We build parcel sorting systems and sell them to parcel depots and mail-order warehouses. We want our own floor-running sorting robot with two cross belts, which takes parcels from a loading table and drops them into chutes.

1. Each belt carries one parcel of up to 15 kg, 350 mm along the travel by 500 mm across. It unloads to either side at 0.8 m/s or more.
2. The belts' tops are 700 mm above the floor, to suit our tables and chutes.
3. It travels at 1.8 m/s or more, is at most 1,050 mm wide, and turns on the spot within a 1.3 m circle.
4. The hall floors are level and dry, with dips of up to 8 mm. The robot finds its way by code labels stuck on the floor.
5. It runs 6 hours on a charge, at 48 V. Our chargers have two sprung shoes, 252 and 278 mm above the floor. These stand 100 mm out from their post, press with 60 N in all and give 20 A.
6. People walk in the same hall. It must stop by itself for anyone in its path (ISO 3691-4), have a stop button at each end, and leave no gap where a belt can draw in a finger (EN 619).
7. The covers take a 150 N shove by hand. One technician with hand tools can change the battery or a wheel on site.
8. Empty, it weighs at most 120 kg and can be lifted by a crane. It ships ready wired, over bumps that throw its contents upward with their own weight.
9. We plan 200 a year, with parts and bought items at or under 9,000 euros each.
10. We have our own machining, sheet-metal, welding, assembly and electronics shops. Outside firms cast, forge, extrude, mould and form plastics, make springs, print parts and coat for us, and we buy drives and controls from catalogues.

## Design

**What 133 kg asks of the floor**

I aim at 90 kg empty. Adding up the pieces gives nearer 103 kg by estimate, so I size the motion for 103 + 30 = 133 kg. Pulling away at 1 m/s² takes 133 N. A protective stop at 1.2 m/s² takes 160 N, and the tyres must still hold that in an 8 mm dip. The frame's worst case is the crane, at the 120 kg limit.

**Belts one behind the other**

Side by side across the travel, two belts for 500 mm parcels need about 2 × (500 + 70) = 1,140 mm with their rollers. That is over the width limit, and each could serve only its own side. I put them one behind the other. Each is 400 mm wide and 704 mm long over its noses, with a 67 mm divider between them. The upper body is a circle of 572 mm radius, cut off at both sides.

**Drive wheels in the middle, free to drop**

The turning circle decides where the wheels go. With the drive axle 360 mm back, the far end would sweep about 930 mm in radius. At mid-length it sweeps 572 mm. Four 60 kg swivel casters stand near the corners.

Fixed drive wheels would hang in the air over a dip. A trailing arm would cure that, but braking would then add to or take from the tyre's load, depending on direction. So each wheel hangs from a milled arch on two upright 16 mm rods, with 10 mm of travel up and down.

Each of the four springs is compressed from 81 to 50 mm and gives 98 N. With the weight of the drives, the tyres bear 549 N in all. The stop asks a friction of 160/549 = 0.29. In an 8 mm dip the springs lose 8 × 3.2 N each, which leaves 447 N and asks 0.36. Stiffer springs would grip better but unload the casters: of 883 N at 90 kg, those keep only 334 N.

The tyre stands 75 mm outside the rods, so 275 N puts 20.6 N m on two ball bushings that are each rated at 73 N m.

**Torque at the wheel**

Each 200 mm wheel needs 133/2 × 0.1 = 6.7 N m to pull away and 8 N m to stop. A 400 W servo gives 1.27 × 15 × 0.9 = 17 N m through a 15:1 reducer. At 3,000 rpm the wheel turns at 200 rpm, or 2.1 m/s.

The floor camera belongs at the turning centre, and its bracket is 134 mm wide at the axle's height. An in-line servo of 140 mm would leave at most 120 mm behind the reducer's mounting face for its body and the leads, and would fill the middle of the robot. A right-angle reducer lays the servo along the robot instead, and keeps the middle free.

**Moving 15 kg sideways**

The belt slides on folded stainless beds. A bed of small rollers would save most of the friction, but it adds many bearings and a ripple under flat parcels. Friction of 0.3 takes 44 N, and 2 m/s² takes 30 N. That makes 74 N, or 2.7 N m at 37 mm radius. The bought motor roller gives 3 N m rated and 7 N m peak, at 1 m/s.

A V-guide inside the belt runs in grooves of both rollers and between the two beds, so nobody has to track the belt. Two M6 screws push the idler out until the belt is stretched by 0.2%, about 640 N a run.

The divider's top lies 4.5 mm under the belt's underside, and a folded guard stands 3.5 mm under each nose.

**A flat plate, made stiff**

At 200 a year a cast chassis does not earn its pattern and machining. The base is laser-cut 5 mm aluminium with 35 mm ribs tabbed in and welded. The plate alone weighs about 8.5 kg; in steel it would be 25 kg, which uses up the mass limit. The four seats for the rods' feet are milled after welding, in one set-up, because they set the rods' pitch and the wheels' toe.

Slotted uprights carry two beams and a closed deck. The belt modules' feet stand over the beams. Two eyebolts screw into posts above the beams' middles. At 120 kg each beam bends with 590 N × 510/4 = 75 N m, about 31 MPa.

**Covers around a waist**

The shell is narrower at the waist than at rim and skirt, so it cannot lift off in one piece. I split it down the middle of each end, and the halves come off sideways. Injection tools for parts 0.7 to 1.1 m long would weigh heavily on 200 robots. The shell, deck band and end guards are therefore thermoformed ABS with wide radii; the halves go from 6 mm sheet to a 3.4 mm wall. The small wheel covers and the sensor panel are moulded.

Each half slides onto six pins and is held by four screws that can be reached from outside. A 150 N shove on the skirt's side goes to the two posts beside the wheel, and at worst to one of them.

**Seeing people**

A safety laser scanner looks ahead at 150 mm height. From 2.1 m/s the robot needs 0.12 × 2.1 + 2.1²/(2 × 1.2) = 2.1 m to stop. With margins the field is 2.7 m, within the scanner's 3 m range. A cradle lets its plane be set level.

Its 135 degree view reaches the skirt's full width only 118 mm ahead of the nose, so a wedge before each front corner is unseen. Nothing looks backward either. In reverse, on the spot and for the first 0.25 m from rest, the safety relay trips above 0.3 m/s. A safety edge behind each end of the skirt trips when the skirt is pressed in. It is a switch, with no cushion.

That is not enough where people walk: someone who steps in front of a corner can be struck at full speed. Before release, the nose must be opened at scan height until its scanner sees past both front corners, the tail needs a second scanner with as wide a view, and both must be shown to stop the robot for people in its path. I still have to work out how the skirt holds together round a slot from corner to corner and takes the 150 N shove, where the tail's scanner stands, and how the safety relay switches its fields. The model has neither change yet: its nose still hides both front corners from the scanner, and its tail has no scanner.

The sides stay unseen even then. So the warning field reaches 0.5 m past each side: while anything stands in it, and for 1.5 m after, until the tail has passed, the controller keeps to 0.3 m/s. The scanner cannot tell a leg from a chute's post, so the robot is as slow along chutes and tables. Its fast ways must be laid 0.5 m clear of them on each side, about 1.93 m wide in all. It turns the robot on the spot only at floor labels where nobody can stand next to it. The buyer must still be asked for such ways and turning places. In the model the warning field is only longer, not yet wider, and the safety relay doesn't watch this slow speed: both must be added before release.

**Power and leads**

A 48 V, 20 Ah pack holds 960 Wh, or 160 W over 6 hours. It sits low, with power gear on a plate behind it and control gear on one in front. The harness crosses over the plates' top edges, clear of the battery's way out. The motors' leads hang in loops that follow the wheels, and the leads of guards, eyes and rollers have service loops.

**Building and servicing**

Casters and wheel drives go on the base first. Then come camera, scanner, uprights, wired plates and deck, followed by band, belt modules, divider and guards. Battery and shell go on last.

To change the battery, the left half and a strap come off, and the pack passes out over the left wheel drive. To change a wheel, a shell half and two skirt posts come off, a jack nut lifts the tyre, and the hub draws off.

**Check against the brief**

1. Parcels: met. The belt is 400 mm wide with 630 mm between roller axes, and runs at 1 m/s both ways with 15 kg.
2. Belt height: met, 700 mm.
3. Width 928 mm over the wheel caps, turning circle 1,144 mm: met. The speed of 2.1 m/s holds only on ways that are clear for 0.5 m on each side; along chutes and tables it is 0.3 m/s. That stays open until the buyer answers.
4. Dips: met on a dry floor, with 10 mm of travel and rubber's grip of about 0.6; a wet one may not give the friction of 0.36. The camera reads the labels at the turning centre.
5. Six hours: to be tested, since it allows only 160 W on average. The 24 V controls take 2.8 × 24 = 67 W of that; the drives' share over a shift must be worked out first. The charging contacts lie at 252 and 278 mm, 57 mm behind the robot's foremost edge, within the shoes' reach: met.
6. Stop buttons, one on each end guard, and finger gaps, 3.5 and 4.5 mm against EN 619's 5 mm: met. Stopping for people: missed, since the corner wedges, the sides and the rear are blind, which low speed and the safety edges only limit. The stop straight ahead is to be tested.
7. Shove: a post sees about 33 MPa in its stem and 65 in its twisted foot, of 6061-T6's 240; the shell, band and guards are to be tested. Battery and wheel changes: met.
8. Mass: met, at 90 kg aimed for and about 103 kg by adding up. Crane: met with slings that pull straight up, at 31 MPa of 6063-T6's 170. Ready wired: met, all leads are in before the shell. Bumps: the battery's weight bends its strap at 40 MPa, of 5052-H32's 190, but the squeezed foam's force must still be added; the rest is to be tested.
9. Cost: not costed. Thermoformed covers, laser-cut sheet, sawn profile and catalogue drives serve it, but the second scanner adds to it: the parts list must still be priced against the 9,000 euros.
10. Shops: met. Sheet, welding, milling and wiring stay in-house; covers, tyres, springs, prints and paint go outside; drives and controls are catalogue items.

design.py (build123d, millimetres) builds the pieces and their assembly, and ends with product, the parts list, where each made piece names the folder of its shop programs. Its other words: bodies: what moves as one, the first standing still; joins: how the copies of a body hold; joints: a tree, each at 0 in the pose drawn; stops: copies that meet at the end of a range; couples: gears, screws, belts and cables; rolls: how it runs on the floor; springs: their two ends; cables: drawn only; order: each copy with the way it comes from, and how far; show: about six seconds of the product at work; along: threaded on before the wire is fixed; carries: the load of its use; yearly: how many are made in a year; spec: the ratings, loads, sizes and flows of such a product; drives: what moves each axis; tools: tool points with their payload. Part 1 of 3:

FILE: design.py
"""Floor-running sorting robot with two cross belts. It drives toward -X; its left side is -Y."""
import functools
import math

from build123d import *


# ---- Shell: two thermoformed halves that meet down the middle of each end, and come off sideways
hem_z, crease_z, rim_z = 20, 107, 529
crease_blend = 7  # the creases are rounded for the hot sheet
skirt_nose, skirt_half, rim_nose, rim_half = 568, 430, 571, 371
shell_rows = [  # height, half length, half width, corner radius
    (crease_z, skirt_nose, skirt_half, 110), (190, 530, 383, 110), (290, 501, 350, 110), (385, 497, 338, 105),
    (460, 518, 344, 90), (505, 548, 358, 70), (rim_z, rim_nose, rim_half, 58)]
end_bow, seam_draft, seam_gap = 1.17, 3, 1  # radius of the ends over the half length; their lean at the seam
arch_r, swell_r = 114, (112, 225)  # the wheel opening; the shell swells out to it between these radii
window_z, window_half, window_r = (128, 296), (86, 58), 16
shell_sheet, shell_wall, band_gap, panel_gap = 6, 3.4, 1.5, 1.5
block_t, block_w, side_block_x, side_block_y, end_block_x, end_block_y = 15, 40, 170, 411, 541, 60
block_lead, block_ramp, slot_widths, slot_spare = 12, 3, (9.5, 11.5), 2  # the side slots locate a half, the end slots only guide it
end_give = 4.5  # the end slots let the skirt yield inward, onto a bumper strip
rim_block_t, rim_block_w, rim_slot, rim_play = 6, 60, (14, 6), 2
rim_screw_x, rim_screw_y, rim_screw_l = 370, 360, 40  # outboard of the belts' noses, where a straight driver reaches them
shell_post, post_pitch, post_screw_z, nose_pin_x, nose_pin_d, pin_d = (35, 20), 22, 563, 544, 16, 8.5
skirt_post, skirt_screw_x, skirt_pocket, skirt_hole = (16, 10, 80), 100, 11.4, 6.6  # two screws sunk in each black bezel
skirt_foot, skirt_foot_screws = (42, 12), (17, 35)
bezel_r, bezel_edge, bezel_h, cap_r, cap_edge, cap_dome, cap_round = 116, 7, 16, 92, 6, 12, 4
bezel_cut_z, cap_cut_z = 22, 30
cover_wall, spigot_l, cap_screw_r, cap_screw_angles = 2.5, 10, 75, (90, 210, 330)

# ---- Band, guards and divider
band_z, band_r, band_half, band_corner, band_draft = 544, 572, 373, 58, 3
band_edge, guard_edge = 12, 10  # wide radii for the hot sheet
band_sheet, band_wall, band_opening, band_screws, head_hole = 4, 3.5, (956, 472, 20), (505, 100), 13
guard_x, guard_z, guard_r, guard_slope, guard_flat, guard_round, guard_half = 440, 706, 565, 7, 298, 80, 352
guard_sheet, guard_wall, guard_gap = 4, 3.4, 0.3
controls_x, stop_y, stop_hole, key_pitch, switch_y = 82, 118, 22.3, 57, -170  # on the guard's top; the hole is IEC 60947-5-1's
switch_d, plug_hole, plug_slot = 12, 8, (9, 6)  # the hole passes a JST PH or ZH plug of two pins, the slot a PH of three
light_x, light_l, light_w, light_h, lens_l, lens_h = 16, 570, 20, 42, 520, 34
lens_t, lens_seat, light_screw_y, light_sink, light_lead_y, light_socket = 3, 3, 273, 4.5, 212, (20, 10)
light_board = (450, 13, 1.6)
divider_w, divider_half, divider_t, divider_facet, divider_r = 67, 356, 2, 14, 3
eye_y, eye_housing, eye_ramp = 304, (22, 64, 21), (12, 20)
eye, eye_spots, spacer_y, spacer_l, peg_y, peg_d = (16, 10, 18), (2, 18), 290, 105, 330, 4
eye_lenses, eye_window = ((3, 15.5), (5, 10.5)), 8.4  # diameter and height of sender and receiver
nip_y, nip_gap, nip_t, nip_foot, nip_screws = 320, 3.5, 1.5, 25, (150, 305)  # a guard under each belt's nose, gap to EN 619

# ---- Belts
belt_top, belt_w, belt_t, belt_x, roller_y, roller_d = 700, 400, 2, 237, 315, 70
roller_z = belt_top - belt_t - roller_d / 2
roller_l, span, side_t, side_halves = 404, 406, 4, (354, 338)
side_tops, foot_l, foot_half, foot_screw, tab_l, tab_w = (28, 30), 32, 225, (20, 160), 28, 36
motor_shaft_d, motor_flats, shaft_out, lead_bore, take_up = 15, 12, 14, 45, (5, 11)
guide, groove = (6, 4, 3), (8, 6, 3.5)  # the belt's V-guide K6 x 3 and its groove: root, tip, height
bed_t, bed_half, bed_lip, bar_w, bar_h, bar_r, bar_screw_z, bed_screw_x = 1.2, 268, 26, 12, 30, 2, 15, 70
bar_notch = (10, 3)
idler_bore, idler_seat, idler_cap_l, idler_spacer_d, idler_collar = 60, 61, 14, 16, (15, 2)
bearing, bearing_sink, cap_bore, idler_shaft_d, idler_tip_d, idler_pad = (12, 28, 8), 2, 24, 22, 11.9, 5  # ball bearing 6001
clamp_t, clamp_half, clamp_zs, clamp_arm, clamp_screws, clamp_screw_z = 10, 14, (-22, -4, 16), (34, 90), (45, 80), -13
clamp_play, clamp_slit, clamp_relief, pinch_l, pinch_thread = 0.1, 1.5, (14.4, 2.5), 25, 13
end_play = 0.3  # at each shoulder between the side plates
tension_block, tension_y, tension_drop, tension_screws, tension_l = (20, 30, 25), -256, 12, (-8, 8), 80

# ---- Frame
base_z, base_t, base_half, base_middle, wheel_notch = 25, 5, 423, 270, (184, 345)
vent_rows, vent_w, vent_pitch, vent_count = [(-130, 150), (308, 108), (422, 108)], 10, 15, 19  # a row's place and length
base_break, edge_break = 0.4, 0.3  # on the cut edges that a hand meets: of the base, and of beds, divider and inner side plates
tray_window = (130, 210, 30)  # the battery's tray covers it
strip, strip_gap, strip_x = (6, 4.6), 3, 296  # a bumper strip's depth and height, its gap to the skirt, and its ends
rib_h, long_rib_y, cross_rib_x, bumper_x, rib_tab = 35, 160, 226, 495, 30
long_rib_l, cross_rib_l, bumper_l, long_tabs, cross_tabs, bumper_tabs = 1030, 800, 440, 360, 300, 80
caster_x, caster_y, caster_h, caster_d, caster_trail, caster_holes, caster_opening = 360, 255, 100, 75, 25, 60, 140
seat_w, seat_span, seat_r = 90, 154, 8
profile, upright_x, upright_y, beam_l = 30, 255, 210, 920  # slot 8 profile
deck_top, deck_t, deck_r, deck_half, deck_flange, deck_flange_half = 583, 2.5, 560, 345, 31, 410
drain_d, drain_at, lift_d, washer = 8, (415, 230), 20, (8.4, 16, 1.6)
grommet_d, deck_grommets = 24, [(-510, 0), (510, 0), (0, -256), (0, 256)]

# ---- Wheel drives
wheel_d, wheel_z = 200, 100
wheel_w, wheel_y, hub_d, hub_rim, hub_web, tyre_edge = 50, 380, 176, 7, 10, 5
hub_pilot, hub_bolts, hub_holes = 40, 63, (25, 116)
travel, rod_x, rod_y, rod_d, post_at, post_d = 10, 130, 305, 16, (-85, 232), 20
foot_d, foot_h, foot_floor, foot_sink, pad_d, pad_t, top_z, top_t, pad_x = 36, 22, 8, 2, 32, 4, 224, 8, 35
carrier_w, lug_z, lug_x, crown_z, crown_x, carrier_r = 44, (151, 171), (104, 112, 154), (178, 210), 62, 8
hanger_t, hanger_r, hanger_z, hanger_screw_x, hanger_dowel_x, dowel_d = 8, 57, 194, 42, 18, 6
dowel_slot = (8, dowel_d + 0.03)  # length and width
bushing_d, bushing_l, bushing_pilot, bushing_flange, bushing_bolts = 32, 103, 16, (42, 8), 43  # triple-length ball bushing
spring_wire, spring_d, spring_coils, spring_free = 2.5, 25, 11, 81
shim = (17, 30, 3)  # none, one or two washers ISO 7089 on each spring set the tyres' load to 511, 549 or 587 N in all
jack_l, jack_hole, jack_play = 80, 10, 1  # running its nut down lifts a braked wheel off the floor
reducer_pilot, reducer_bolts, reducer_y, motor_slope, motor_face, ratio = 80, 94, 230, 20, 72, 15
servo_w, servo_l, servo_pilot, servo_bolts, servo_shaft = 60, 140, 50, 70, 14  # 60 mm servo flange

# ---- Electrics
battery, battery_x, tray_t, tray_lip, battery_play = (165, 240, 175), 125, 2, 25, 1
battery_grip, battery_grip_z, battery_lift = (110, 22, 30), 135, 215  # so high, it passes out over the left wheel drive
strap_w, strap_t, strap_foot, strap_screw_y, foam, foam_gap = 70, 3, 30, 139, (36, 200, 6), 4
bracket_t, camera_z, camera_h, camera_opening, camera_bracket, camera_screw_y = 2, 75, 50, 60, (50, 130, 28), 82
sensor_x, sensor_bracket, sensor_cheek, cheek_tab_x = 480, (160, 296), (90, 20), 435
scanner_x, scan_z, sensor, scan_h = 508, 150, (80, 80, 86), 60  # the scanner's axis and plane, its size, the plane over its foot
sensor_base, sensor_head, sensor_screws, sensor_plug_y, sensor_plug = 44, (60, 68), (28, 12), 10, (12, 14)
sensor_holder, tilt_x, tilt_pitch, tilt_slot, height_slot = (70, 43), 440, 44, 7, 7.5  # 1.3 degrees and 1.5 each way
recess_z, recess_inset, head_opening = (142.5, 230), 9, (38, 34.5, 36, 180)  # half widths behind and ahead, reach and top
recess_draft, pocket_draft = 3, 1  # the mould's core shuts on the recess's sill, round the scanner's head
panel_fillet, root_fillet = cover_wall / 2, 0.7  # at the recesses' floors, and behind the face, which would sink over more
panel_screws, panel_screw_z, panel_t, terminal_hole, contact_opening = (57, 20), 175, 2.8, 10, (52, 42, 6)
contact, contact_zs, contact_screw_y = (33, 60, 12), (252, 278), 18
sleeve, lug = (4.3, 9, 6), (8, 1, 9, 6, 14)  # the lug's palm, thickness, offset, barrel and length
plate, plate_z, plate_screw_z, plate_hole_y, plate_hole_z, standoff_h = (450, 330, 3), 365, 130, 60, 10, 8
battery_plugs, battery_plug = [(55, 57), (55, -57), (-55, -30), (-55, 35)], (24, 36, 16)  # charge, load, bus and switch
trim_l, trim_h, clip, clip_window, clip_y, clip_z = 380, 2, (19, 13, 16), (15, 8), 151, -152
bend_ratio = 3.2  # a cable's bend radius over its diameter
controller, power_board, board_inset = (160, 100, 1.6), (140, 90, 1.6), 5
controller_at, power_board_at = (0, 95), (0, -85)
controller_plugs = {  # the middle of each plug on the board
    "24 V in": (-64, -42), "drive bus": (55, 42), "sensor bus": (38, 42), "safety relay": (44, -42), "buzzer": (61, -42), "scanner": (4, -42),
    **{f"eye {k + 1}": (12 * k - 48, -42) for k in range(4)},
    **{name: (11 * k - 62, 42) for k, name in enumerate(("front light", "key 1", "key 2", "rear light", "key 3", "key 4"))}}
bus_plugs, plug_h = {"48 V in": (-40, 30), "chopper": (40, 30), "right": (45, -30), "rollers": (0, -30), "left": (-45, -30)}, 7
power_units = {  # width, height, depth, screw pitch, places on the plate
    "Servo drive": (80, 130, 35, 100, [(140, -85), (-140, -85)]), "Converter": (70, 80, 35, 60, [(155, 100)]),
    "Contactor": (42, 70, 55, 56, [(-90, 100), (-30, 100)]), "Breaker": (36, 85, 60, 60, [(-155, 100)]),
    "Precharge resistor": (30, 70, 16, 56, [(25, 100)]), "Charge diode": (50, 70, 25, 56, [(82, 100)]),
    "Precharge relay": (36, 70, 45, 56, [(10, 20)]), "Brake chopper": (110, 60, 30, 40, [(145, 20)])}
control_units = {
    "Roller drive": (60, 100, 25, 80, [(-150, 95), (150, 95)]), "Roller converter": (90, 160, 45, 130, [(140, -70)]),
    "Safety relay": (135, 100, 70, 80, [(-125, -85)]), "Release battery": (90, 70, 35, 50, [(15, -20)]),
    "Radio": (80, 60, 25, 40, [(0, -110)]), "Buzzer": (32, 50, 18, 40, [(67, -115)])}
units = {**power_units, **control_units}

# ---- The two boxes that it carries: size, place
parcels, lid_h, card_t = {"Brown": ((242, 356, 124), (-216, -45)), "Green": ((210, 330, 124), (248, -62))}, 35, 2

rod_thread, bushing_thread, bar_thread, contact_thread, post_thread = 21, 14, 15, 11, 13  # depths
PITCH, CLEAR, CLINCH = {3: 0.5, 4: 0.7, 5: 0.8, 6: 1.0, 8: 1.25}, {3: 3.4, 4: 4.5, 5: 5.5, 6: 6.6, 8: 9}, {3: 4.2, 4: 5.4, 5: 6.4, 6: 8.7}
CORE = {3: 2.5, 4: 3.3, 5: 4.2, 6: 5.0, 8: 6.8}
UP, DOWN = (Align.CENTER, Align.CENTER, Align.MIN), (Align.CENTER, Align.CENTER, Align.MAX)

base_top, band_top = base_z + base_t, deck_top + band_wall
upright_l = deck_top - deck_t - profile - base_top
plate_x = upright_x + profile / 2 + plate[2]
shell_top = band_z - band_gap
rim_level, post_z = shell_top - rim_block_t, shell_top + rim_play
shell_post_h, nose_pin_h = rim_level + rim_screw_l - post_z, deck_top - deck_t - shell_top
skirt_post_y = skirt_half - spigot_l - skirt_post[1] / 2
divider_z = band_top + spacer_l + divider_t  # 4.5 under the belt, so that no finger reaches the nip at the rollers
foot_z = base_top - foot_sink
hanger_y = rod_y + carrier_w / 2
hub_y = wheel_y - wheel_w / 2
rod_l, post_l, spring_l = top_z - foot_z - foot_floor, top_z - base_top, top_z - shim[2] - lug_z[1]
bar_top, bed_w = roller_d / 2 - bed_t, (roller_l - groove[0]) / 2
bed_xs = [way * (roller_l - bed_w) / 2 for way in (-1, 1)]
bed_screws = [x + way * bed_screw_x for x in bed_xs for way in (-1, 1)]
bar_ys = (bar_w / 2 + bed_t - bed_half, 0, bed_half - bed_t - bar_w / 2)
idler_shoulder = roller_l / 2 - bearing_sink - bearing[2]
shaft_end = span / 2 + side_t + shaft_out
idler_spacer_l = span / 2 - idler_shoulder - bearing[2] - end_play
cup_floor, sensor_back, sensor_z = sensor_x + cover_wall, scanner_x - sensor[0] / 2, scan_z - scan_h
holder_z = sensor_z + sensor_base / 2
lift_l, base_inset = divider_z - divider_t - deck_top, shell_wall + strip_gap + strip[0]
guard_top = Pos(guard_x, 0, guard_z) * Rot(0, guard_slope, 0)


# ======================================================================== sketches and features
def corners(x, y):
    return [(i * x, j * y) for i in (-1, 1) for j in (-1, 1)]


def around(d, count, start=0):
    return [(d / 2 * math.cos(a), d / 2 * math.sin(a)) for a in (math.radians(start + 360 * k / count) for k in range(count))]


def facing(point, way):
    return Plane(point, z_dir=way).location


def rounded(points):
    """A polygon through (x, y, corner radius)."""
    face = Face(Wire.make_polygon([p[:2] for p in points]))
    for x, y, r in points:
        if r:
            face = face.fillet_2d(r, [face.vertices().sort_by_distance((x, y, 0))[0]])
    return face if face.normal_at().Z > 0 else -face


def folded(points, t, r):
    """The section of a folded sheet: points run along one face, the metal lies to their left, r is the inner radius."""
    points = [complex(*p) for p in points]
    ways = [(b - a) / abs(b - a) for a, b in zip(points, points[1:])]
    near, far = [], []
    for p, a, b in zip(points, [ways[0], *ways], [*ways, ways[-1]]):
        q, turn = p + 1j * t * (a + b) / (1 + (b / a).real), (b / a).imag
        near.append((p.real, p.imag, (r + t if turn > 0 else r) * (a != b)))
        far.append((q.real, q.imag, (r if turn > 0 else r + t) * (a != b)))
    return rounded(near + far[::-1])


def turned(points):
    """Half the section of a round piece, through (diameter, z)."""
    return Plane.XZ * Face(Wire.make_polygon([(d / 2, z) for d, z in points]))


def clipped_circle(r, half, corner):
    """The robot's plan: a circle about its turning centre, cut off at both sides."""
    with BuildSketch() as plan:
        Circle(r)
        Rectangle(3 * r, 2 * half, mode=Mode.INTERSECT)
        if corner:
            fillet([v for v in plan.vertices() if abs(v.Y) > 1], corner)
    return plan.sketch


def drill(d, spots, depth=None):
    with Locations(*spots):
        Hole(d / 2, depth)


def tap(d, spots, depth):
    """Blind threads, drilled three pitches deeper."""
    drill(d, spots, depth)
    drill(CORE[d], spots, depth + 3 * PITCH[d])


def board_holes(size, at=(0, 0)):
    return [(at[0] + x, at[1] + y) for x, y in corners(size[0] / 2 - board_inset, size[1] / 2 - board_inset)]


def unit_screws(name, at=(0, 0)):
    return [(at[0], at[1] + way * units[name][3] / 2) for way in (-1, 1)]


# ======================================================================== shell
@functools.cache
def waist_curves():
    """Half length (X) and half width (Y) over the height, and the corner radius (X)."""
    return (Edge.make_spline([Vector(nose, half, z) for z, nose, half, _ in shell_rows]),
            Edge.make_spline([Vector(corner, 0, z) for z, _, _, corner in shell_rows]))


def ramp(x):
    """Zero, then x, with the crease between them rounded."""
    return max(x, 0) if abs(x) > crease_blend else (x + crease_blend) ** 2 / (4 * crease_blend)


@functools.cache
def plan_at(z):
    """Half length, half width and corner radius at that height."""
    (sizes, radii), level = waist_curves(), crease_z + ramp(z - crease_z) - ramp(z - rim_z)
    low, high = 0, 1
    for _ in range(20):
        low, high = ((low + high) / 2, high) if sizes.position_at((low + high) / 2).Z < level else (low, (low + high) / 2)
    return (sizes @ low).X, (sizes @ low).Y, (radii @ ((level - crease_z) / (rim_z - crease_z))).X


def nose_at(z):
    return plan_at(z)[0]


def end_centre(nose):
    lean = math.radians(seam_draft)
    return Vector(nose - end_bow * nose * math.cos(lean), -end_bow * nose * math.sin(lean))


def end_x(nose, y, wall=0.0):
    """Where the bowed end lies at y."""
    centre = end_centre(nose)
    return centre.X + math.sqrt((end_bow * nose - wall) ** 2 - (abs(y) - centre.Y) ** 2)


def side_y(x, z):
    """Where the side lies, with its swell round the wheel."""
    half, near = plan_at(z)[1], max(0, (swell_r[1] - math.hypot(x, z - wheel_z)) / (swell_r[1] - swell_r[0]))
    return half + (skirt_half - half) * (near ** 3 if near < 1 else 1 + 0.6 * math.tanh(5 * (near - 1)))


def within(skin, z, wall, lean=0.0):
    """Where a sloping skin's inner face lies at z; lean is its slope in the plan."""
    return min(skin(z + wall * k / 12) - wall * math.sqrt(1 - (k / 12) ** 2) * math.hypot(1, lean) for k in range(-11, 12))


def shell_section(z, wall):
    """Half the plan at z: bowed ends, round corners and the side; with wall, that far inside the skin."""
    nose, half, corner = plan_at(z)
    end_in, side_in = (size - within(lambda h: plan_at(h)[k], z, wall) for k, size in enumerate((nose, half)))
    centre, bow, corner = end_centre(nose) + Vector(0, 0, z), end_bow * nose - end_in, corner - (end_in + side_in) / 2
    knee_y = half - side_in - corner
    knee = Vector(end_x(nose, knee_y, end_in + corner), knee_y, z)
    tip, way = Vector(end_x(nose, 0, end_in), 0, z), (knee - centre).normalized()
    turn, flat = knee + way * corner, knee + Vector(0, corner)
    end = [tip, centre + ((tip - centre).normalized() + way).normalized() * bow, turn]
    bend = [turn, knee + (way + Vector(0, 1)).normalized() * corner, flat]
    side = [Vector(x, within(lambda h: side_y(x, h), z, wall, side_y(x + 0.5, z) - side_y(x - 0.5, z)), z)
            for x in (flat.X * (k / 50 + 0.6 * (k / 20) ** 3) for k in range(20, -21, -1))]
    across = lambda arc: Edge.make_three_point_arc(*(Vector(-p.X, p.Y, z) for p in reversed(arc)))
    return Face(Wire([Edge.make_three_point_arc(*end), Edge.make_three_point_arc(*bend), Edge.make_spline(side, parameters=list(range(41))),
                      across(bend), across(end), Edge.make_line((-tip.X, 0, z), tip)]))


@functools.cache
def shell_body(wall=0.0, past=0.0):
    """Skirt, waist and rim of one half; with wall, the room inside it, which runs past hem and rim."""
    heights = (crease_z - crease_blend, crease_z + crease_blend, wheel_z + swell_r[0] + 40, rim_z - crease_blend, rim_z + crease_blend)
    zones = [[shell_section(low + (high - low) * k / count, wall) for k in range(count + 1)]
             for low, high, count in zip(heights, heights[1:], (3, 22, 18, 3))]
    with BuildPart() as body:
        extrude(zones[0][0], amount=heights[0] - hem_z + past, dir=(0, 0, -1))
        for sections in zones:
            loft(sections)
        extrude(zones[-1][-1], amount=shell_top + past - heights[-1], dir=(0, 0, 1))
    return body.part


def window_outline(inset=0.0):
    """The sensor window, across and up."""
    (low, high), (wide, narrow) = window_z, window_half
    outline = rounded([(-wide, low, window_r), (wide, low, window_r), (narrow, high, window_r), (-narrow, high, window_r)])
    return offset(outline, -inset, mode=Mode.PRIVATE).face() if inset else outline


@functools.cache
def make_right_shell():
    with BuildPart() as shell:
        add(shell_body())
        add(shell_body(shell_wall, 1), mode=Mode.SUBTRACT)
        split(bisect_by=Plane((0, seam_gap / 2, 0), z_dir=(0, 1, 0)))
        drill(2 * arch_r, [facing((0, skirt_half, wheel_z), (0, 1, 0))], 60)
        extrude(Plane.YZ * window_outline(), amount=2 * skirt_nose, dir=(-1, 0, 0), mode=Mode.SUBTRACT)
    return shell.part


def make_left_shell():
    with BuildPart() as shell:
        add(make_right_shell())
        mirror(about=Plane.XZ, mode=Mode.REPLACE)
    return shell.part


def slotted_block(edge, t, slot, blank=None, ramps=(), give=0):
    """Glued inside the shell along its edge. Its slot slides onto a pin of the frame as the shell comes in from the side; give widens it
    toward the skin. The faces named in ramps (0 below, -1 above) are chamfered round the blank, and ride up onto the base."""
    half, mouth = (slot + give) / 2, -block_lead
    with BuildPart() as block:
        extrude(blank or edge, amount=t)
        for level in ramps:
            chamfer(block.faces().sort_by(Axis.Z)[level].edges(), block_ramp)
        with BuildSketch():
            add(edge)
            with Locations((give / 2, 0)):
                add(rounded([(-half, slot_spare, 0), (-half, mouth + 5, 0), (-half - 3, mouth, 0), (half + 3, mouth, 0), (half, mouth + 5, 0),
                             (half, slot_spare, 0)]), mode=Mode.SUBTRACT)
            with Locations((give / 2, slot_spare)):
                Circle(half, mode=Mode.SUBTRACT)
        extrude(amount=t, mode=Mode.INTERSECT)
    return block.part


def side_outline(reach, wide=block_w):
    return rounded([(-wide / 2, -block_lead, 4), (wide / 2, -block_lead, 4), (wide / 2, reach, 0), (-wide / 2, reach, 0)])


def end_blank(far=block_w):
    return rounded([(-16, -block_lead, 4), (block_w, -block_lead, 0), (block_w, far, 0), (-16, far, 4)])


def end_outline(nose, x):
    with BuildSketch() as outline:
        add(end_blank(block_w - block_lead))
        with Locations(end_centre(nose) - Vector(x, end_block_y)):
            Circle(end_bow * nose - shell_wall, mode=Mode.INTERSECT)
    return outline.sketch


def side_edge():
    return side_outline(skirt_half - shell_wall - side_block_y)


def make_side_block():
    return slotted_block(side_edge(), block_t, slot_widths[0], side_outline(block_w), (0,))


def make_end_block():
    return slotted_block(end_outline(skirt_nose, end_block_x), block_t, slot_widths[1], end_blank(), (0, -1), end_give)


def make_nose_block():
    return slotted_block(end_outline(rim_nose, nose_pin_x), rim_block_t, slot_widths[1])


def make_rim_block():
    """The tip of a screw stands in its slot: it holds the rim in, and lets the shell grow in length and height."""
    with BuildPart() as block:
        with BuildSketch():
            add(side_outline(rim_half - shell_wall - rim_screw_y, rim_block_w))
            SlotOverall(*rim_slot, mode=Mode.SUBTRACT)
        extrude(amount=rim_block_t)
    return block.part


post_holes = [(x, deck_half - rim_screw_y, post_screw_z - post_z) for x in (-post_pitch / 2, post_pitch / 2)]


def make_shell_post():
    """Screwed to the deck's flange; the shell's screw is tight in it, and stands out below."""
    with BuildPart() as post:
        with Locations((0, deck_half - rim_screw_y, 0)):
            Box(*shell_post, shell_post_h, align=(Align.CENTER, Align.MIN, Align.MIN))
        drill(5, [(0, 0)])
        drill(CLEAR[5], [(0, 0, shell_post_h)], shell_post_h - post_thread)
        tap(5, [facing(spot, (0, 1, 0)) for spot in post_holes], post_thread)
    return post.part


def skirt_post_blank():
    (wide, thick, high), (toe, step) = skirt_post, skirt_foot
    outline = rounded([(-wide / 2, 0, 0), (toe, 0, 0), (toe, step, 1), (wide / 2, step, 4), (wide / 2, high, 3), (-wide / 2, high, 3)])
    with BuildPart() as post:
        extrude(Plane.XZ * outline, amount=thick / 2, both=True)
    return post.part


def make_skirt_post():
    """Stands on the base beside the wheel, and takes a screw of the bezel. Its foot is screwed down from above: it comes off for a wheel change."""
    with BuildPart() as post:
        add(skirt_post_blank())
        drill(CLEAR[5], [(x, 0) for x in skirt_foot_screws])
        drill(5, [facing((0, 0, wheel_z - base_top), (0, 1, 0))])
    return post.part


def nose_pin_end():
    """Diameter and z, from the tip to the shoulder."""
    return [(pin_d - 2, -rim_block_t), (pin_d, 1 - rim_block_t), (pin_d, rim_play), (nose_pin_d, rim_play)]


def make_nose_pin():
    with BuildPart() as pin:
        revolve(turned([(0, -rim_block_t), *nose_pin_end(), (nose_pin_d, nose_pin_h), (0, nose_pin_h)]), Axis.Z)
        tap(5, [(0, 0, nose_pin_h)], post_thread)
    return pin.part


def cap_screws():
    return [around(2 * cap_screw_r, 1, angle)[0] for angle in cap_screw_angles]


def hem_cut(z):
    """Cuts a wheel cover off at that height above the floor, with draft."""
    return Plane((0, z - wheel_z, 0), z_dir=(0, 1, -math.tan(math.radians(3))))


bezel_face = [(2 * bezel_r, 0), (2 * bezel_r - 0.4, bezel_edge), (2 * cap_r + 4, bezel_h)]


skirt_screws = [(-skirt_screw_x, 0), (skirt_screw_x, 0)]


def bezel_pockets(wall=0.0):
    """The drafted pockets for the skirt's two screws; with wall, the bosses round them."""
    floor = -spigot_l if wall else cover_wall - spigot_l
    with BuildPart() as pockets:
        with BuildSketch(Plane.XY.offset(floor)):
            with Locations(*skirt_screws):
                Circle(skirt_pocket / 2 + wall)
        extrude(amount=bezel_h + 1 - floor, taper=-1)
        if wall:
            revolve(turned([(0, floor), (2 * bezel_r, floor), *((d, z - 1) for d, z in bezel_face[1:]), (0, bezel_h - 1)]), Axis.Z, mode=Mode.INTERSECT)
    return pockets.part


def make_wheel_bezel():
    """The black ring; its spigot sits in the shell's wheel opening, and its two screws hold the skirt in."""
    spigot, opening, w = 2 * arch_r - 0.4, 2 * cap_screw_r - 8, cover_wall
    with BuildPart() as bezel:
        revolve(turned([(spigot - 0.4, -spigot_l), (spigot, 0), *bezel_face, (opening, bezel_h), (opening + 0.2, bezel_h - w),
                        (2 * cap_r + 3, bezel_h - w), (spigot - 4.4, bezel_edge - 1), (spigot - 3.8, -spigot_l)]), Axis.Z)
        fillet([e for e in bezel.edges().filter_by(GeomType.CIRCLE)
                if bezel_edge - 2 < e.arc_center.Z < bezel_h - 1 and cap_r < e.radius < arch_r], 2)
        split(bisect_by=hem_cut(bezel_cut_z))
        add(bezel_pockets(2))
        add(bezel_pockets(), mode=Mode.SUBTRACT)
        drill(skirt_hole, skirt_screws)
        drill(CLEAR[3], cap_screws())
    return bezel.part


def cap_body(w=0.0):
    with BuildPart() as body:
        with BuildSketch(Plane.XZ):
            with BuildLine():
                Polyline((0, cap_edge + cap_dome - w), (0, 0), (cap_r - w, 0), (cap_r - w - 0.2, cap_edge - w))
                TangentArc((0, cap_edge + cap_dome - w), (cap_r - w - 0.2, cap_edge - w), tangent=(1, 0))
            make_face()
        revolve(axis=Axis.Z)
        split(bisect_by=hem_cut(cap_cut_z + w))
        fillet([e for e in body.edges() if e.center().Z > 1 and abs(e.center().Y) > 1], cap_round - w)  # the rim, and the flat at the hem
    return body.part


def cap_room():
    """What the cap leaves free behind its dome, round three screw bosses."""
    with BuildPart() as room:
        add(cap_body(cover_wall))
        with Locations(*cap_screws()):
            Cone(3, 3.2, cap_edge + 4, align=UP, mode=Mode.SUBTRACT)
            Cylinder(1.1, cap_edge + 1.6, align=UP)
    return room.part


def make_wheel_cap():
    with BuildPart() as cap:
        add(cap_body())
        add(cap_room(), mode=Mode.SUBTRACT)
    return cap.part


@functools.cache
def nose_body(inset=0.0):
    """The bow of the shell round the window, solid behind."""
    sections, y, back = [], window_half[0] + 24 + inset, sensor_x - 30 - inset
    for k in range(7):
        z = window_z[0] - 20 + k * (window_z[1] - window_z[0] + 40) / 6
        x = end_x(nose_at(z), y) - inset
        sections.append(Wire([Edge.make_three_point_arc((x, -y, z), (nose_at(z) - 0.6 - inset, 0, z), (x, y, z)),
                              *Wire.make_polygon([(x, y, z), (back, y, z), (back, -y, z), (x, -y, z)], close=False).edges()]))
    return Solid.make_loft(sections)


def panel_cups(wall=0.0):
    """The drafted recesses for the obstacle sensor and the two charging contacts, rounded at their floors; with wall, their outsides."""
    taper = (window_half[0] - window_half[1]) / (window_z[1] - window_z[0])
    side = [(window_half[0] - taper * (z - window_z[0]) - recess_inset + wall, z, 6 + wall)
            for z in (recess_z[0] - wall, recess_z[1] + wall)]
    floor, deep, room = Plane.YZ.offset(cup_floor - wall), 80 + wall, 2 * (panel_fillet + wall)
    with BuildPart() as solid:
        with BuildSketch(floor):
            add(rounded(side + [(-y, z, r) for y, z, r in reversed(side)]))
        extrude(amount=deep, taper=-recess_draft)
        with BuildSketch(floor):
            with Locations(*[(0, z) for z in contact_zs]):
                RectangleRounded(contact[1] + room, contact[2] + room, 1.5 + wall)
        extrude(amount=deep, taper=-pocket_draft)
        fillet(solid.edges().group_by(Axis.X)[0], panel_fillet + wall)
    return solid.part


def panel_room():
    """What the panel leaves free behind its face, rounded where the recesses' walls meet that face."""
    face = nose_body(panel_t).faces().sort_by(Axis.X)[-1]
    with BuildPart() as room:
        add(nose_body(panel_t))
        add(panel_cups(cover_wall), mode=Mode.SUBTRACT)
        behind = max((f for f in room.faces() if face.distance_to(f.edges()[0] @ 0.5) < 0.01), key=lambda f: len(f.inner_wires()))
        fillet([e for mouth in behind.inner_wires() for e in mouth.edges()], root_fillet)
    return room.part


panel_spots = [(y, panel_screw_z + z) for y, z in corners(*panel_screws)]


def panel_holes():
    """The scanner's foot lies under the window's sill; its head stands up through the recess's bottom and back."""
    back, front, reach, top = head_opening
    notch = rounded([(sensor_x, -back, 0), (scanner_x + reach, -front, 30), (scanner_x + reach, front, 30), (sensor_x, back, 0)])
    with BuildPart() as pins:
        extrude(Pos(0, 0, top) * notch, amount=sensor_z + sensor_base - top)
        add(panel_cups(), mode=Mode.SUBTRACT)
        with BuildSketch(Plane.YZ.offset(sensor_x)):
            with Locations(*[(y, z) for y in (-contact_screw_y, contact_screw_y) for z in contact_zs], *panel_spots):
                Circle(CLEAR[4] / 2)
            with Locations(*[(0, z) for z in contact_zs]):
                Circle(terminal_hole / 2)
        extrude(amount=cover_wall)
    return pins.part


def make_sensor_panel():
    """Fills the window, and holds the charging contacts; the obstacle sensor scans 135 degrees out of its recess."""
    with BuildPart() as panel:
        extrude(Plane.YZ.offset(sensor_x) * window_outline(panel_gap), amount=120, dir=(1, 0, 0))
        add(nose_body(), mode=Mode.INTERSECT)
        add([panel_room(), panel_cups(), panel_holes()], mode=Mode.SUBTRACT)
    return panel.part


# ======================================================================== band, guards, divider
def band_body(wall=0.0, past=0.0):
    lean = math.tan(math.radians(band_draft))
    with BuildPart() as body:
        loft([Pos(0, 0, z) * clipped_circle(*(size - wall - (z - band_z) * lean for size in (band_r, band_half, band_corner)))
              for z in (band_z - past, band_top - wall)], ruled=True)
        fillet(body.faces().sort_by(Axis.Z)[-1].edges(), band_edge - wall)
    return body.part


nip_holes = [spot for way in (-1, 1) for spot in corners(belt_x + way * nip_screws[0], nip_screws[1])]
band_holes = [*corners(*band_screws), (0, -spacer_y), (0, spacer_y), *nip_holes]
rim_screws, pin_screws = corners(rim_screw_x, rim_screw_y), corners(nose_pin_x, end_block_y)


def band_cutouts():
    with BuildSketch() as cutouts:
        RectangleRounded(*band_opening)
        with Locations(*deck_grommets):
            Circle(grommet_d / 2 + 5)
        with Locations(*rim_screws, *pin_screws):
            Circle(head_hole / 2)
    return cutouts.sketch


def make_deck_band():
    with BuildPart() as band:
        add(band_body())
        add(band_body(band_wall, 1), mode=Mode.SUBTRACT)
        extrude(band_cutouts(), amount=belt_top, mode=Mode.SUBTRACT)
        drill(CLEAR[4], [(x, y, band_top) for x, y in band_holes], 10)
    return band.part


def guard_body(wall=0.0, past=0.0):
    """A crescent with a sloping top that rounds off toward the rollers' noses."""
    half, r = guard_flat + guard_round - wall, guard_round - wall
    crown = guard_top * (Plane.YZ.offset(-80) * rounded([(-half, -200, 0), (half, -200, 0), (half, -wall, r), (-half, -wall, r)]))
    with BuildPart() as body:
        extrude(crown, amount=250)
        with BuildSketch(Plane.XY.offset(band_top + guard_gap - past)):
            add(Face(Wire.make_circle(guard_r - wall)), rotation=180)
            with Locations((guard_x - 15 - past, 0)):
                Rectangle(guard_r, 2 * guard_r, align=(Align.MIN, Align.CENTER), mode=Mode.INTERSECT)
        extrude(amount=150 + past, mode=Mode.INTERSECT)
        on_rim = lambda p: p.X > guard_x - 14 - past and p.Z > roller_z - 20 and math.hypot(p.X, p.Y) > guard_r - wall - 0.1
        fillet([e for e in body.edges() if on_rim(e @ 0.5)], guard_edge - wall)
        split(bisect_by=Plane.YZ.offset(guard_x - past))
    return body.part


def guard_holes(front):
    """Diameter and place on the guard's top: stop button, key tails, light bar, and in front the power switch."""
    return [(stop_hole, controls_x, stop_y), *((plug_hole, controls_x, k * key_pitch) for k in (-1, 0, 1)), (plug_hole, light_x, light_lead_y),
            *((CLEAR[4], light_x, y) for y in (-light_screw_y, light_screw_y)), *[(switch_d + 0.2, controls_x - 10, switch_y)] * front]


def guard(front):
    with BuildPart() as cover:
        add(guard_body())
        add(guard_body(guard_wall, 1), mode=Mode.SUBTRACT)
        Box(2 * band_r, 2 * guard_half, 2 * guard_z + 20, mode=Mode.INTERSECT)
        for d, x, y in guard_holes(front):
            drill(d, [guard_top * Pos(x, y)], 6)
    return cover.part


def make_front_guard():
    return guard(True)


def make_rear_guard():
    return guard(False)


def socket_slot():
    with BuildSketch(Plane.XZ.offset(light_h / 2)) as slot:
        with Locations((light_lead_y, 0)):
            SlotOverall(*light_socket)
    return slot.sketch


def make_light_frame():
    """Lies on its side: X along the bar, Y up, Z through the lenses. The board's socket hangs in a slot of its floor, and is plugged from below."""
    with BuildPart() as frame:
        with BuildSketch():
            RectangleRounded(light_l, light_h, 4)
            SlotOverall(lens_l - 2 * lens_seat, lens_h - 2 * lens_seat, mode=Mode.SUBTRACT)
        extrude(amount=light_w / 2, both=True)
        with BuildSketch(Plane.XY.offset(light_w / 2), Plane.XY.offset(-light_w / 2)):
            SlotOverall(lens_l, lens_h)
        extrude(amount=lens_t, both=True, mode=Mode.SUBTRACT)
        with Locations(*[facing((x, light_h / 2, 0), (0, 1, 0)) for x in (-light_screw_y, light_screw_y)]):
            CounterBoreHole(CLEAR[4] / 2, 4, light_sink)
        extrude(socket_slot(), amount=light_h / 2, dir=(0, 1, 0), mode=Mode.SUBTRACT)
    return frame.part


def make_light_lens():
    with BuildPart() as lens:
        with BuildSketch():
            SlotOverall(lens_l - 0.4, lens_h - 0.4)
        extrude(amount=lens_t)
    return lens.part


lift_spots = [(0, -upright_y), (0, upright_y)]


def make_divider():
    leg = [(divider_half, band_top + 0.5 - divider_z), (divider_half, -divider_facet), (divider_half - divider_facet, 0)]
    with BuildPart() as divider:
        extrude(Plane.YZ * folded(leg + [(-y, z) for y, z in reversed(leg)], divider_t, divider_r), amount=divider_w / 2, both=True)
        drill(CLEAR[4], [(0, -spacer_y), (0, spacer_y)], 5)
        drill(peg_d + 0.5, [(0, -peg_y), (0, peg_y)], 5)
        drill(CLEAR[8], lift_spots, 5)
        with BuildSketch():
            with Locations(*[(0, way * (eye_y + y)) for way in (-1, 1) for y in eye_spots]):
                RectangleRounded(*plug_slot, 1)
        extrude(amount=-divider_t, mode=Mode.SUBTRACT)
    return divider.part


def make_nip_guard():
    """Closes the wedge between a belt's nose and the band."""
    high = roller_z - roller_d / 2 - belt_t - nip_gap - band_top
    with BuildPart() as angle:
        extrude(Plane.YZ * folded([(nip_y - nip_foot, 0), (nip_y, 0), (nip_y, high)], nip_t, nip_t), amount=roller_l / 2, both=True)
        drill(CLEAR[4], [(x, nip_screws[1]) for x in (-nip_screws[0], nip_screws[0])])
    return angle.part


def make_eye_housing():
    """Holds two photo-eyes, one for each belt, flat on the divider; a slot bares each one's optical face, and a peg keeps it from turning."""
    (wide, long, high), (toe, ramp_l) = eye_housing, eye_ramp
    start = -long / 2 - toe
    with BuildPart() as housing:
        extrude(Plane.YZ * rounded([(start, 0, 0), (long / 2, 0, 0), (long / 2, high, 6), (start + ramp_l, high, 10), (start, 3, 0)]),
                amount=wide / 2, both=True)
        for y, way in zip(eye_spots, (1, -1)):
            with Locations((0, y)):
                Box(eye[0] + 0.4, eye[1] + 0.4, eye[2], align=UP, mode=Mode.SUBTRACT)
            with Locations((way * wide / 2, y)):
                Box(wide, eye_window, eye[2], align=UP, mode=Mode.SUBTRACT)
        with Locations((0, spacer_y - eye_y, eye_housing[2])):
            CounterBoreHole(CLEAR[4] / 2, 4, light_sink)
        with Locations((0, peg_y - eye_y)):
            Cylinder(peg_d / 2, 2 * divider_t, align=DOWN)
    return housing.part


# ======================================================================== frame
rod_spots = [(-rod_x, rod_y), (rod_x, rod_y)]
foot_spots, skirt_spots = corners(rod_x, rod_y), [spot for x in skirt_foot_screws for spot in corners(skirt_screw_x + x, skirt_post_y)]
block_spots = [*corners(side_block_x, side_block_y), *corners(end_block_x, end_block_y)]
strap_screws = [(battery_x, -strap_screw_y), (battery_x, strap_screw_y)]
camera_screws = [(0, -camera_screw_y), (0, camera_screw_y)]
foot_screws = [spot for x in (belt_x - span / 2 - foot_screw[0], belt_x + span / 2 + foot_screw[0]) for spot in corners(x, foot_screw[1])]


def skirt_plan(inset):
    """The skirt's outline, that far inside its skin."""
    centre = end_centre(skirt_nose)
    with BuildSketch() as plan:
        Rectangle(3 * skirt_nose, 2 * (skirt_half - inset))
        for spot in corners(centre.X, centre.Y):
            with Locations(Pos(spot) * Rot(0, 0, 90)):
                Circle(end_bow * skirt_nose - inset, mode=Mode.INTERSECT)
        fillet([v for v in plan.vertices() if abs(v.Y) > 1], shell_rows[0][3] - inset)
    return plan.sketch


def base_blank():
    """Its ends follow the skirt, and carry the bumper strips. Air comes in by the vent slots, and leaves by the gap under the band."""
    with BuildPart() as base:
        with BuildSketch():
            add(skirt_plan(base_inset))
            RectangleRounded(2 * base_middle, 2 * base_half, 3)
        extrude(amount=base_t)
        with BuildSketch():
            for x, long in vent_rows:
                with Locations((x, 0)), GridLocations(0, vent_pitch, 1, vent_count):
                    SlotOverall(long, vent_w)
            with Locations((battery_x, 0)):
                RectangleRounded(*tray_window)
            with Locations(*[(-cheek_tab_x, way * (sensor_bracket[0] - base_t) / 2) for way in (-1, 1)]):
                Rectangle(rib_tab + 0.3, base_t + 0.3)
            with Locations((0, wheel_notch[1] + 50), (0, -wheel_notch[1] - 50)):
                RectangleRounded(wheel_notch[0], 100, 10)
            with Locations(*corners(long_tabs, long_rib_y)):
                Rectangle(rib_tab + 0.3, base_t + 0.3)
            with Locations(*corners(cross_rib_x, cross_tabs), *corners(bumper_x, bumper_tabs)):
                Rectangle(base_t + 0.3, rib_tab + 0.3)
        extrude(amount=base_t, mode=Mode.SUBTRACT)
        drill(caster_opening, corners(caster_x, caster_y))
        drill(camera_opening, [(0, 0)])
        drill(CLEAR[8], [*corners(upright_x, upright_y), *foot_spots, post_at, (-post_at[0], -post_at[1])])
        drill(CLEAR[5], camera_screws)
        drill(CLINCH[5], strap_screws + block_spots + skirt_spots)
    return base.part


def make_base_plate():
    """The four seats of the rod feet are milled in one set-up after welding: they give the rods their pitch and the wheels their toe."""
    with BuildPart() as base:
        add(base_blank())
        drill(foot_d, [(x, y, base_t) for x, y in foot_spots], foot_sink)
    return base.part


def make_bumper_strip():
    """A safety edge on the base's rim, round one end and both its corners. Whatever presses the skirt in by 4 stops the robot."""
    with BuildPart() as edge:
        with BuildSketch():
            add(skirt_plan(base_inset - strip[0]))
            add(skirt_plan(base_inset), mode=Mode.SUBTRACT)
        extrude(amount=strip[1] / 2, both=True)
        split(bisect_by=Plane.YZ.offset(strip_x))
    return edge.part


def rib(length, tab_x, slots, slot_y):
    """Stands on the base by two tabs, and is halved where it crosses another rib."""
    with BuildPart() as bar:
        with BuildSketch():
            add(rounded([(-length / 2, 0, 0), (length / 2, 0, 0), (length / 2, rib_h, 10), (-length / 2, rib_h, 10)]))
            with Locations((-tab_x, 0), (tab_x, 0)):
                Rectangle(rib_tab, 2 * base_t - 2)
            with Locations(*[(way * x, slot_y) for x in slots for way in (-1, 1)]):
                Rectangle(base_t + 0.3, rib_h + 0.4, mode=Mode.SUBTRACT)
        extrude(amount=base_t / 2, both=True)
    return bar.part


def make_long_rib():
    return rib(long_rib_l, long_tabs, (cross_rib_x, bumper_x), rib_h)


def make_cross_rib():
    return rib(cross_rib_l, cross_tabs, (long_rib_y,), 0)


def make_bumper_beam():
    return rib(bumper_l, bumper_tabs, (long_rib_y,), 0)


def make_caster_seat():
    half, high = seat_span / 2, caster_h + base_t - base_top
    with BuildPart() as seat:
        extrude(Plane.YZ * folded([(half, 0), (half, high), (-half, high), (-half, 0)], base_t, seat_r), amount=seat_w / 2, both=True)
        drill(CLINCH[6], corners(caster_holes / 2, caster_holes / 2))
    return seat.part


def profile_points():
    """30 x 30 aluminium profile with four 8 mm T-slots."""
    half = profile / 2
    slot = [(half, 4.1), (half - 2.2, 4.1), (half - 2.2, 8.25), (half - 4.6, 8.25), (half - 8.5, 4.35)]
    side = [(half, 1 - half), *((x, -y) for x, y in slot), *reversed(slot), (half, half - 1)]
    return [(p.real, p.imag) for k in range(4) for p in (complex(x, y) * 1j ** k for x, y in side)]


def make_upright():
    with BuildPart() as upright:
        with BuildSketch():
            Polygon(*profile_points(), align=None)
        extrude(amount=upright_l)
        tap(8, [(0, 0, 0), (0, 0, upright_l)], rod_thread)
    return upright.part


def make_deck_beam():
    with BuildPart() as beam:
        with BuildSketch(Plane.YZ):
            Polygon(*profile_points(), align=None)
        extrude(amount=beam_l / 2, both=True)
        drill(CLEAR[8], [(x, 0) for x in (-upright_x, 0, upright_x)])
    return beam.part


def make_lifting_post():
    """Stands on a deck beam, under a screw of the divider. An eyebolt DIN 580 M8 takes that screw's place, and two of them lift the robot."""
    return tapped_rod(lift_d, lift_l)


def make_deck_plate():
    """A closed roof over the electrics. The band's opening rims it like a pan, and it drains to the floor through the casters' openings."""
    y = deck_half
    with BuildPart() as deck:
        extrude(Plane.YZ * folded([(y, -deck_flange), (y, 0), (-y, 0), (-y, -deck_flange)], deck_t, deck_t), amount=deck_r + 1, both=True)
        with BuildSketch():
            add(clipped_circle(deck_r, y - 2 * deck_t - 1, 40))
            Rectangle(2 * deck_flange_half, 2 * y + 2)
        extrude(amount=-deck_flange, mode=Mode.INTERSECT)
        drill(CLEAR[8], corners(upright_x, upright_y) + lift_spots)
        drill(drain_d, corners(*drain_at))
        drill(CLINCH[5], foot_screws)
        drill(CLINCH[4], band_holes)
        drill(grommet_d, deck_grommets)
        drill(CLEAR[5], pin_screws)
        drill(CLEAR[5], [facing((way * rim_screw_x + x, 0, post_screw_z - deck_top), (0, 1, 0)) for way in (-1, 1) for x, _, _ in post_holes])
    return deck.part


# ======================================================================== wheel drive
bushing_screws = [(x + u, v) for x in (-rod_x, rod_x) for u, v in around(bushing_bolts, 4, 45)]


def carrier_outline():
    (under, over), (inner, outer, end), (low, high), r = lug_z, lug_x, crown_z, carrier_r
    half = [(crown_x, low, r), (inner, under, r), (end, under, 2), (end, over, 2), (outer, over, r), (crown_x + 4, high, r)]
    return rounded(half + [(-x, z, r) for x, z, r in reversed(half)])


def make_wheel_carrier():
    """The arch that rides on the two rods."""
    with BuildPart() as carrier:
        extrude(Plane.XZ * carrier_outline(), amount=carrier_w / 2, both=True)
        drill(rod_d + 2, [(-rod_x, 0), (rod_x, 0)])
        drill(bushing_d, [(x, 0, lug_z[0]) for x in (-rod_x, rod_x)], bushing_pilot + 0.5)
        tap(5, [(x, y, lug_z[0]) for x, y in bushing_screws], bushing_thread)
        drill(8, [(0, 0)])
        tap(8, [facing((x, carrier_w / 2, hanger_z), (0, 1, 0)) for x in (-hanger_screw_x, hanger_screw_x)], rod_thread)
        drill(dowel_d, [facing((x, 0, hanger_z), (0, 1, 0)) for x in (-hanger_dowel_x, hanger_dowel_x)])
    return carrier.part


def hanger_slot():
    with BuildSketch() as slot:
        with Locations((hanger_dowel_x, hanger_z - wheel_z)):
            SlotOverall(*dowel_slot)
    return slot.sketch


def make_reducer_hanger():
    """Carries the reducer by its pilot, under the arch. One dowel locates it in a reamed hole, the other clocks it in a slot."""
    top, row = crown_z[1] - 2 - wheel_z, hanger_z - wheel_z
    with BuildPart() as hanger:
        with BuildSketch():
            Circle(hanger_r)
            add(rounded([(-hanger_r, 0, 0), (hanger_r, 0, 0), (hanger_r, top, 8), (-hanger_r, top, 8)]))
        extrude(amount=hanger_t)
        drill(reducer_pilot, [(0, 0)])
        drill(CLEAR[6], around(reducer_bolts, 4, 45 - motor_slope))
        drill(CLEAR[8], [(-hanger_screw_x, row), (hanger_screw_x, row)])
        drill(dowel_d, [(-hanger_dowel_x, row)])
        extrude(hanger_slot(), amount=hanger_t, mode=Mode.SUBTRACT)
    return hanger.part


def make_top_plate():
    (x, y), edge = post_at, 20
    with BuildPart() as top:
        with BuildSketch():
            add(rounded([(-rod_x - edge, rod_y + edge, 10), (-rod_x - edge, rod_y - edge, 20), (x - 12, y - 16, 12), (x + 30, y - 16, 20),
                         (rod_x + edge, rod_y - edge + 4, 10), (rod_x + edge, rod_y + edge, 10)]))
            add(rounded([(x - 22, rod_y - edge - 2, 5), (x + 8, y + 16, 10), (x + 34, y + 8, 10), (rod_x / 2, rod_y - edge - 2, 3)]),
                mode=Mode.SUBTRACT)
        extrude(amount=top_t)
        drill(CLEAR[8], [*rod_spots, post_at])
        drill(jack_hole, [(0, rod_y)])
    return top.part


def tapped_rod(d, length):
    with BuildPart() as rod:
        Cylinder(d / 2, length, align=UP)
        chamfer(rod.edges().filter_by(GeomType.CIRCLE), 1)
        tap(8, [(0, 0, 0), (0, 0, length)], rod_thread)
    return rod.part


def make_guide_rod():
    return tapped_rod(rod_d, rod_l)


def make_support_post():
    return tapped_rod(post_d, post_l)


foot_bore, foot_pilot, pad_bore = rod_d + 0.03, foot_d - 0.03, rod_d + 0.4

def make_rod_foot():
    with BuildPart() as foot:
        Cylinder(foot_pilot / 2, foot_h, align=UP)
        drill(foot_bore, [(0, 0, foot_h)], foot_h - foot_floor)
        chamfer([e for e in foot.edges().filter_by(GeomType.CIRCLE) if e.arc_center.Z != foot_floor], 0.5)
        drill(CLEAR[8], [(0, 0)])
    return foot.part


def ring(bore, d, length):
    with BuildPart() as tube:
        Cylinder(d / 2, length, align=UP)
        Hole(bore / 2)
    return tube.part


def make_stop_washer():
    return ring(pad_bore, pad_d, pad_t)


def make_wheel_spring():
    return ring(spring_d - 2 * spring_wire, spring_d, spring_l)


def make_wheel_hub():
    inside = hub_d - 2 * hub_rim
    with BuildPart() as hub:
        revolve(turned([(hub_pilot + 2, 0), (hub_d, 0), (hub_d, wheel_w), (inside + 2, wheel_w), (inside, wheel_w - 1), (inside, hub_web + 2),
                        (inside - 4, hub_web), (hub_pilot, hub_web), (hub_pilot, 1)]), Axis.Z)
        drill(CLEAR[6], around(hub_bolts, 6))
        drill(hub_holes[0], around(hub_holes[1], 6, 30))
    return hub.part


def make_tyre():
    with BuildPart() as tyre:
        Cylinder(wheel_d / 2, wheel_w, align=UP)
        fillet(tyre.edges().filter_by(GeomType.CIRCLE), tyre_edge)
        Hole(hub_d / 2)
    return tyre.part


# The reducer lies about its output axis Z, with its mounting face at z = 0 and its input along +X.
bevel_z, output_z = reducer_y - hanger_y, hub_y - hanger_y
motor_seat = Pos(motor_face, 0, bevel_z) * Rot(0, -90, 0)


def make_reducer_housing():
    with BuildPart() as housing:
        revolve(turned([(0, hanger_t), (reducer_pilot - 1.04, hanger_t), (reducer_pilot - 0.04, hanger_t - 0.5), (reducer_pilot - 0.04, 0), (108, 0),
                        (108, -12), (84, -12), (84, bevel_z + 35), (0, bevel_z + 35)]), Axis.Z)
        with BuildSketch(Plane.XY.offset(bevel_z)):
            RectangleRounded(70, 70, 8)
        extrude(amount=35, both=True)
        with Locations(motor_seat):
            Box(servo_w, servo_w, motor_face - 30, align=UP)
        drill(30.06, [(0, 0, 0)], 10 - bevel_z)
        drill(24.06, [motor_seat], motor_face)
        with Locations(motor_seat * Pos(0, 0, 36)):
            Cylinder(16.03, 8.1, mode=Mode.SUBTRACT)
        drill(servo_pilot + 0.04, [motor_seat], 3.5)
        drill(5, [motor_seat * Pos(*p) for p in around(servo_bolts, 4, 45)], 12)
        drill(6, around(reducer_bolts, 4, 45), 13)
    return housing.part


def make_reducer_output():
    with BuildPart() as output:
        revolve(turned([(0, bevel_z - 9.9), (30, bevel_z - 9.9), (30, hanger_t + 0.5), (76, hanger_t + 0.5), (76, output_z),
                        (hub_pilot - 0.03, output_z), (hub_pilot - 0.03, output_z + 7), (hub_pilot - 2, output_z + 8), (0, output_z + 8)]), Axis.Z)
        drill(6, [(x, y, output_z) for x, y in around(hub_bolts, 6)], 14)
    return output.part


def make_reducer_input():
    """Takes the servo's shaft and its key, DIN 6885 5 x 5 h9, in a keyway 5 D10: 0.03 to 0.11 of play across the flanks."""
    with BuildPart() as hub:
        with Locations((0, 0, 5)):
            Cylinder(12, motor_face - 21, align=UP)
        with Locations((0, 0, 36)):
            Cylinder(16, 8)
        drill(servo_shaft + 0.02, [(0, 0, 0)], 32)
        with Locations((servo_shaft / 2, 0, 0)):
            Box(4.4, 5.04, 30, align=UP, mode=Mode.SUBTRACT)
    return hub.part


def make_servo_stator():
    """Case with windings, brake and encoder; the flange is at z = 0."""
    with BuildPart() as case:
        with BuildSketch():
            RectangleRounded(servo_w, servo_w, 3)
        extrude(amount=-servo_l)
        with Locations(*[(x, y, -8) for x, y in corners(servo_w / 2, servo_w / 2)]):
            Box(22, 22, servo_l, align=DOWN, mode=Mode.SUBTRACT)
        Cylinder(servo_pilot / 2, 3, align=UP)
        with Locations((0, servo_w / 2, 60 - servo_l), (0, servo_w / 2, 20 - servo_l)):
            Box(22, 28, 22)
        drill(CLEAR[5], around(servo_bolts, 4, 45), 9)
        drill(servo_shaft + 0.06, [(0, 0, 0)], 20)
        with Locations((0, 0, -14.9)):
            Cylinder(15.1, 70.2, align=DOWN, mode=Mode.SUBTRACT)
    return case.part


def make_servo_rotor():
    with BuildPart() as rotor:
        revolve(turned([(0, -85), (30, -85), (30, -15), (servo_shaft, -15), (servo_shaft, 29), (servo_shaft - 2, 30), (0, 30)]), Axis.Z)
        with Locations((servo_shaft / 2, 0, 8)):
            Box(4, 5, 20, align=UP)
    return rotor.part


def make_ball_bushing():
    with BuildPart() as bushing:
        with Locations((0, 0, bushing_pilot)):
            Cylinder(bushing_d / 2 - 0.01, bushing_l, align=DOWN)
        with BuildSketch():
            RectangleRounded(bushing_flange[0], bushing_flange[0], 4)
        extrude(amount=-bushing_flange[1])
        Hole(rod_d / 2 + 0.02)
        drill(CLEAR[5], around(bushing_bolts, 4, 45))
    return bushing.part


def make_caster_plate():
    with BuildPart() as top:
        with BuildSketch():
            RectangleRounded(caster_holes + 16, caster_holes + 16, 8)
        extrude(amount=-3)
        revolve(turned([(0, -3), (56, -3), (56, -9), (14, -9), (14, -15.1), (22, -15.1), (22, -18), (0, -18)]), Axis.Z)
        drill(CLEAR[6], corners(caster_holes / 2, caster_holes / 2))
    return top.part


caster_axle = (caster_trail, 0, caster_d / 2 - caster_h)


def make_caster_fork():
    x, _, z = caster_axle
    with BuildPart() as fork:
        extrude(Plane.XZ * rounded([(-20, -12, 0), (x - 8, z - 10, 8), (x + 14, z - 10, 8), (20, -12, 0)]), amount=18, both=True)
        with Locations((0, 0, -15)):
            Box(120, 30, 100, align=DOWN, mode=Mode.SUBTRACT)
        with Locations((0, 0, -9.05)):
            Cylinder(28, 5.95, align=DOWN)
        with Locations(caster_axle):
            Cylinder(4, 42, rotation=(90, 0, 0))
        drill(14.1, [(0, 0, 0)], 16)
    return fork.part


def make_caster_wheel():
    with BuildPart() as wheel:
        Cylinder(caster_d / 2, 28)
        fillet(wheel.edges().filter_by(GeomType.CIRCLE), 4)
        Cylinder(9, 29.8)
        Hole(4.04)
    return wheel.part


# ======================================================================== belt module
def motor_shaft_outline(play=0.0):
    with BuildSketch() as outline:
        Circle((motor_shaft_d + play) / 2)
        Rectangle(motor_flats + play, 2 * motor_shaft_d, mode=Mode.INTERSECT)
    return outline.sketch


tab_holes = [Pos(-guard_x, 0, -roller_z) * guard_top * Pos(light_x, y, -guard_wall) for y in (-light_screw_y, light_screw_y)]


def side_plate(side_half, top, tabs):
    """The web's inner face is x = 0 and the roller axes lie at z = 0; the foot and the tabs point to +X."""
    foot, slope = deck_top - roller_z, math.radians(guard_slope)
    ledge = guard_z - guard_wall / math.cos(slope) - roller_z
    head = [(tab_l, ledge - tab_l * math.tan(slope)), (0, ledge)] if tabs else [(0, top)]
    low = foot + 2 * side_t + 1
    with BuildPart() as side:
        extrude(Plane.XZ * folded([*head, (0, foot), (foot_l, foot)], side_t, side_t), amount=side_half, both=True)
        with BuildSketch(Plane.YZ):
            add(rounded([(-side_half, low, 6), (side_half, low, 6), (side_half, top, 25), (-side_half, top, 25)]))
            with Locations((0, foot)):
                Rectangle(2 * foot_half, 30)
            if tabs:
                with Locations((-light_screw_y, top), (light_screw_y, top)):
                    Rectangle(tab_w, 30)
            with Locations((-roller_y + (take_up[1] - take_up[0]) / 2, 0)):
                SlotCenterToCenter(sum(take_up), idler_tip_d + 0.3, mode=Mode.SUBTRACT)
            with Locations((roller_y, 0)):
                add(motor_shaft_outline(0.2), mode=Mode.SUBTRACT)
            with Locations(*[(y, bar_screw_z) for y in bar_ys]):
                Circle(CLEAR[5] / 2, mode=Mode.SUBTRACT)
            with Locations(*[(tension_y + y, -tension_drop) for y in tension_screws]):
                Circle(CLEAR[4] / 2, mode=Mode.SUBTRACT)
        extrude(amount=foot_l, mode=Mode.INTERSECT)
        drill(CLEAR[5], [(foot_screw[0], y, foot) for y in (-foot_screw[1], foot_screw[1])], 2 * side_t)
        if tabs:
            drill(CLINCH[4], tab_holes, 10)
    return side.part


def make_outer_side_plate():
    return side_plate(side_halves[1], side_tops[1], True)


def make_inner_side_plate():
    """Reaches to the divider's legs, and backs them. It carries the shaft clamp, and its foot is notched round the lifting posts."""
    with BuildPart() as side:
        add(side_plate(side_halves[0], side_tops[0], False))
        drill(CLINCH[5], [facing((0, roller_y - y, clamp_screw_z), (1, 0, 0)) for y in clamp_screws])
        with BuildSketch(Plane.XY.offset(deck_top - roller_z)):
            with Locations(*[(belt_x - span / 2, way * (upright_y + lift_d)) for way in (-1, 1)]):
                RectangleRounded(lift_d + 4, 3 * lift_d + 4, side_t)
        extrude(amount=side_t, mode=Mode.SUBTRACT)
        mirror(about=Plane.YZ, mode=Mode.REPLACE)
    return side.part


def clamp_bore():
    """The shaft's section with its two flats, and play that the pinch screw takes up; the corners are relieved for the cutter."""
    with BuildSketch() as bore:
        Circle((motor_shaft_d + clamp_play) / 2)
        Rectangle(motor_flats + clamp_play, 2 * motor_shaft_d, mode=Mode.INTERSECT)
        RectangleRounded(motor_flats + clamp_play, *clamp_relief)
    return bore.sketch


def clamp_blank(bore):
    (low, arm, top), (neck, end) = clamp_zs, clamp_arm
    with BuildPart() as collar:
        with BuildSketch():
            add(rounded([(-clamp_half, low, 1), (end, low, 5), (end, arm, 5), (neck, arm, 10), (clamp_half, top, 10), (-clamp_half, top, 10)]))
            add(bore, mode=Mode.SUBTRACT)
            Rectangle(clamp_slit, -low, align=(Align.CENTER, Align.MAX), mode=Mode.SUBTRACT)
        extrude(amount=clamp_t)
    return collar.part
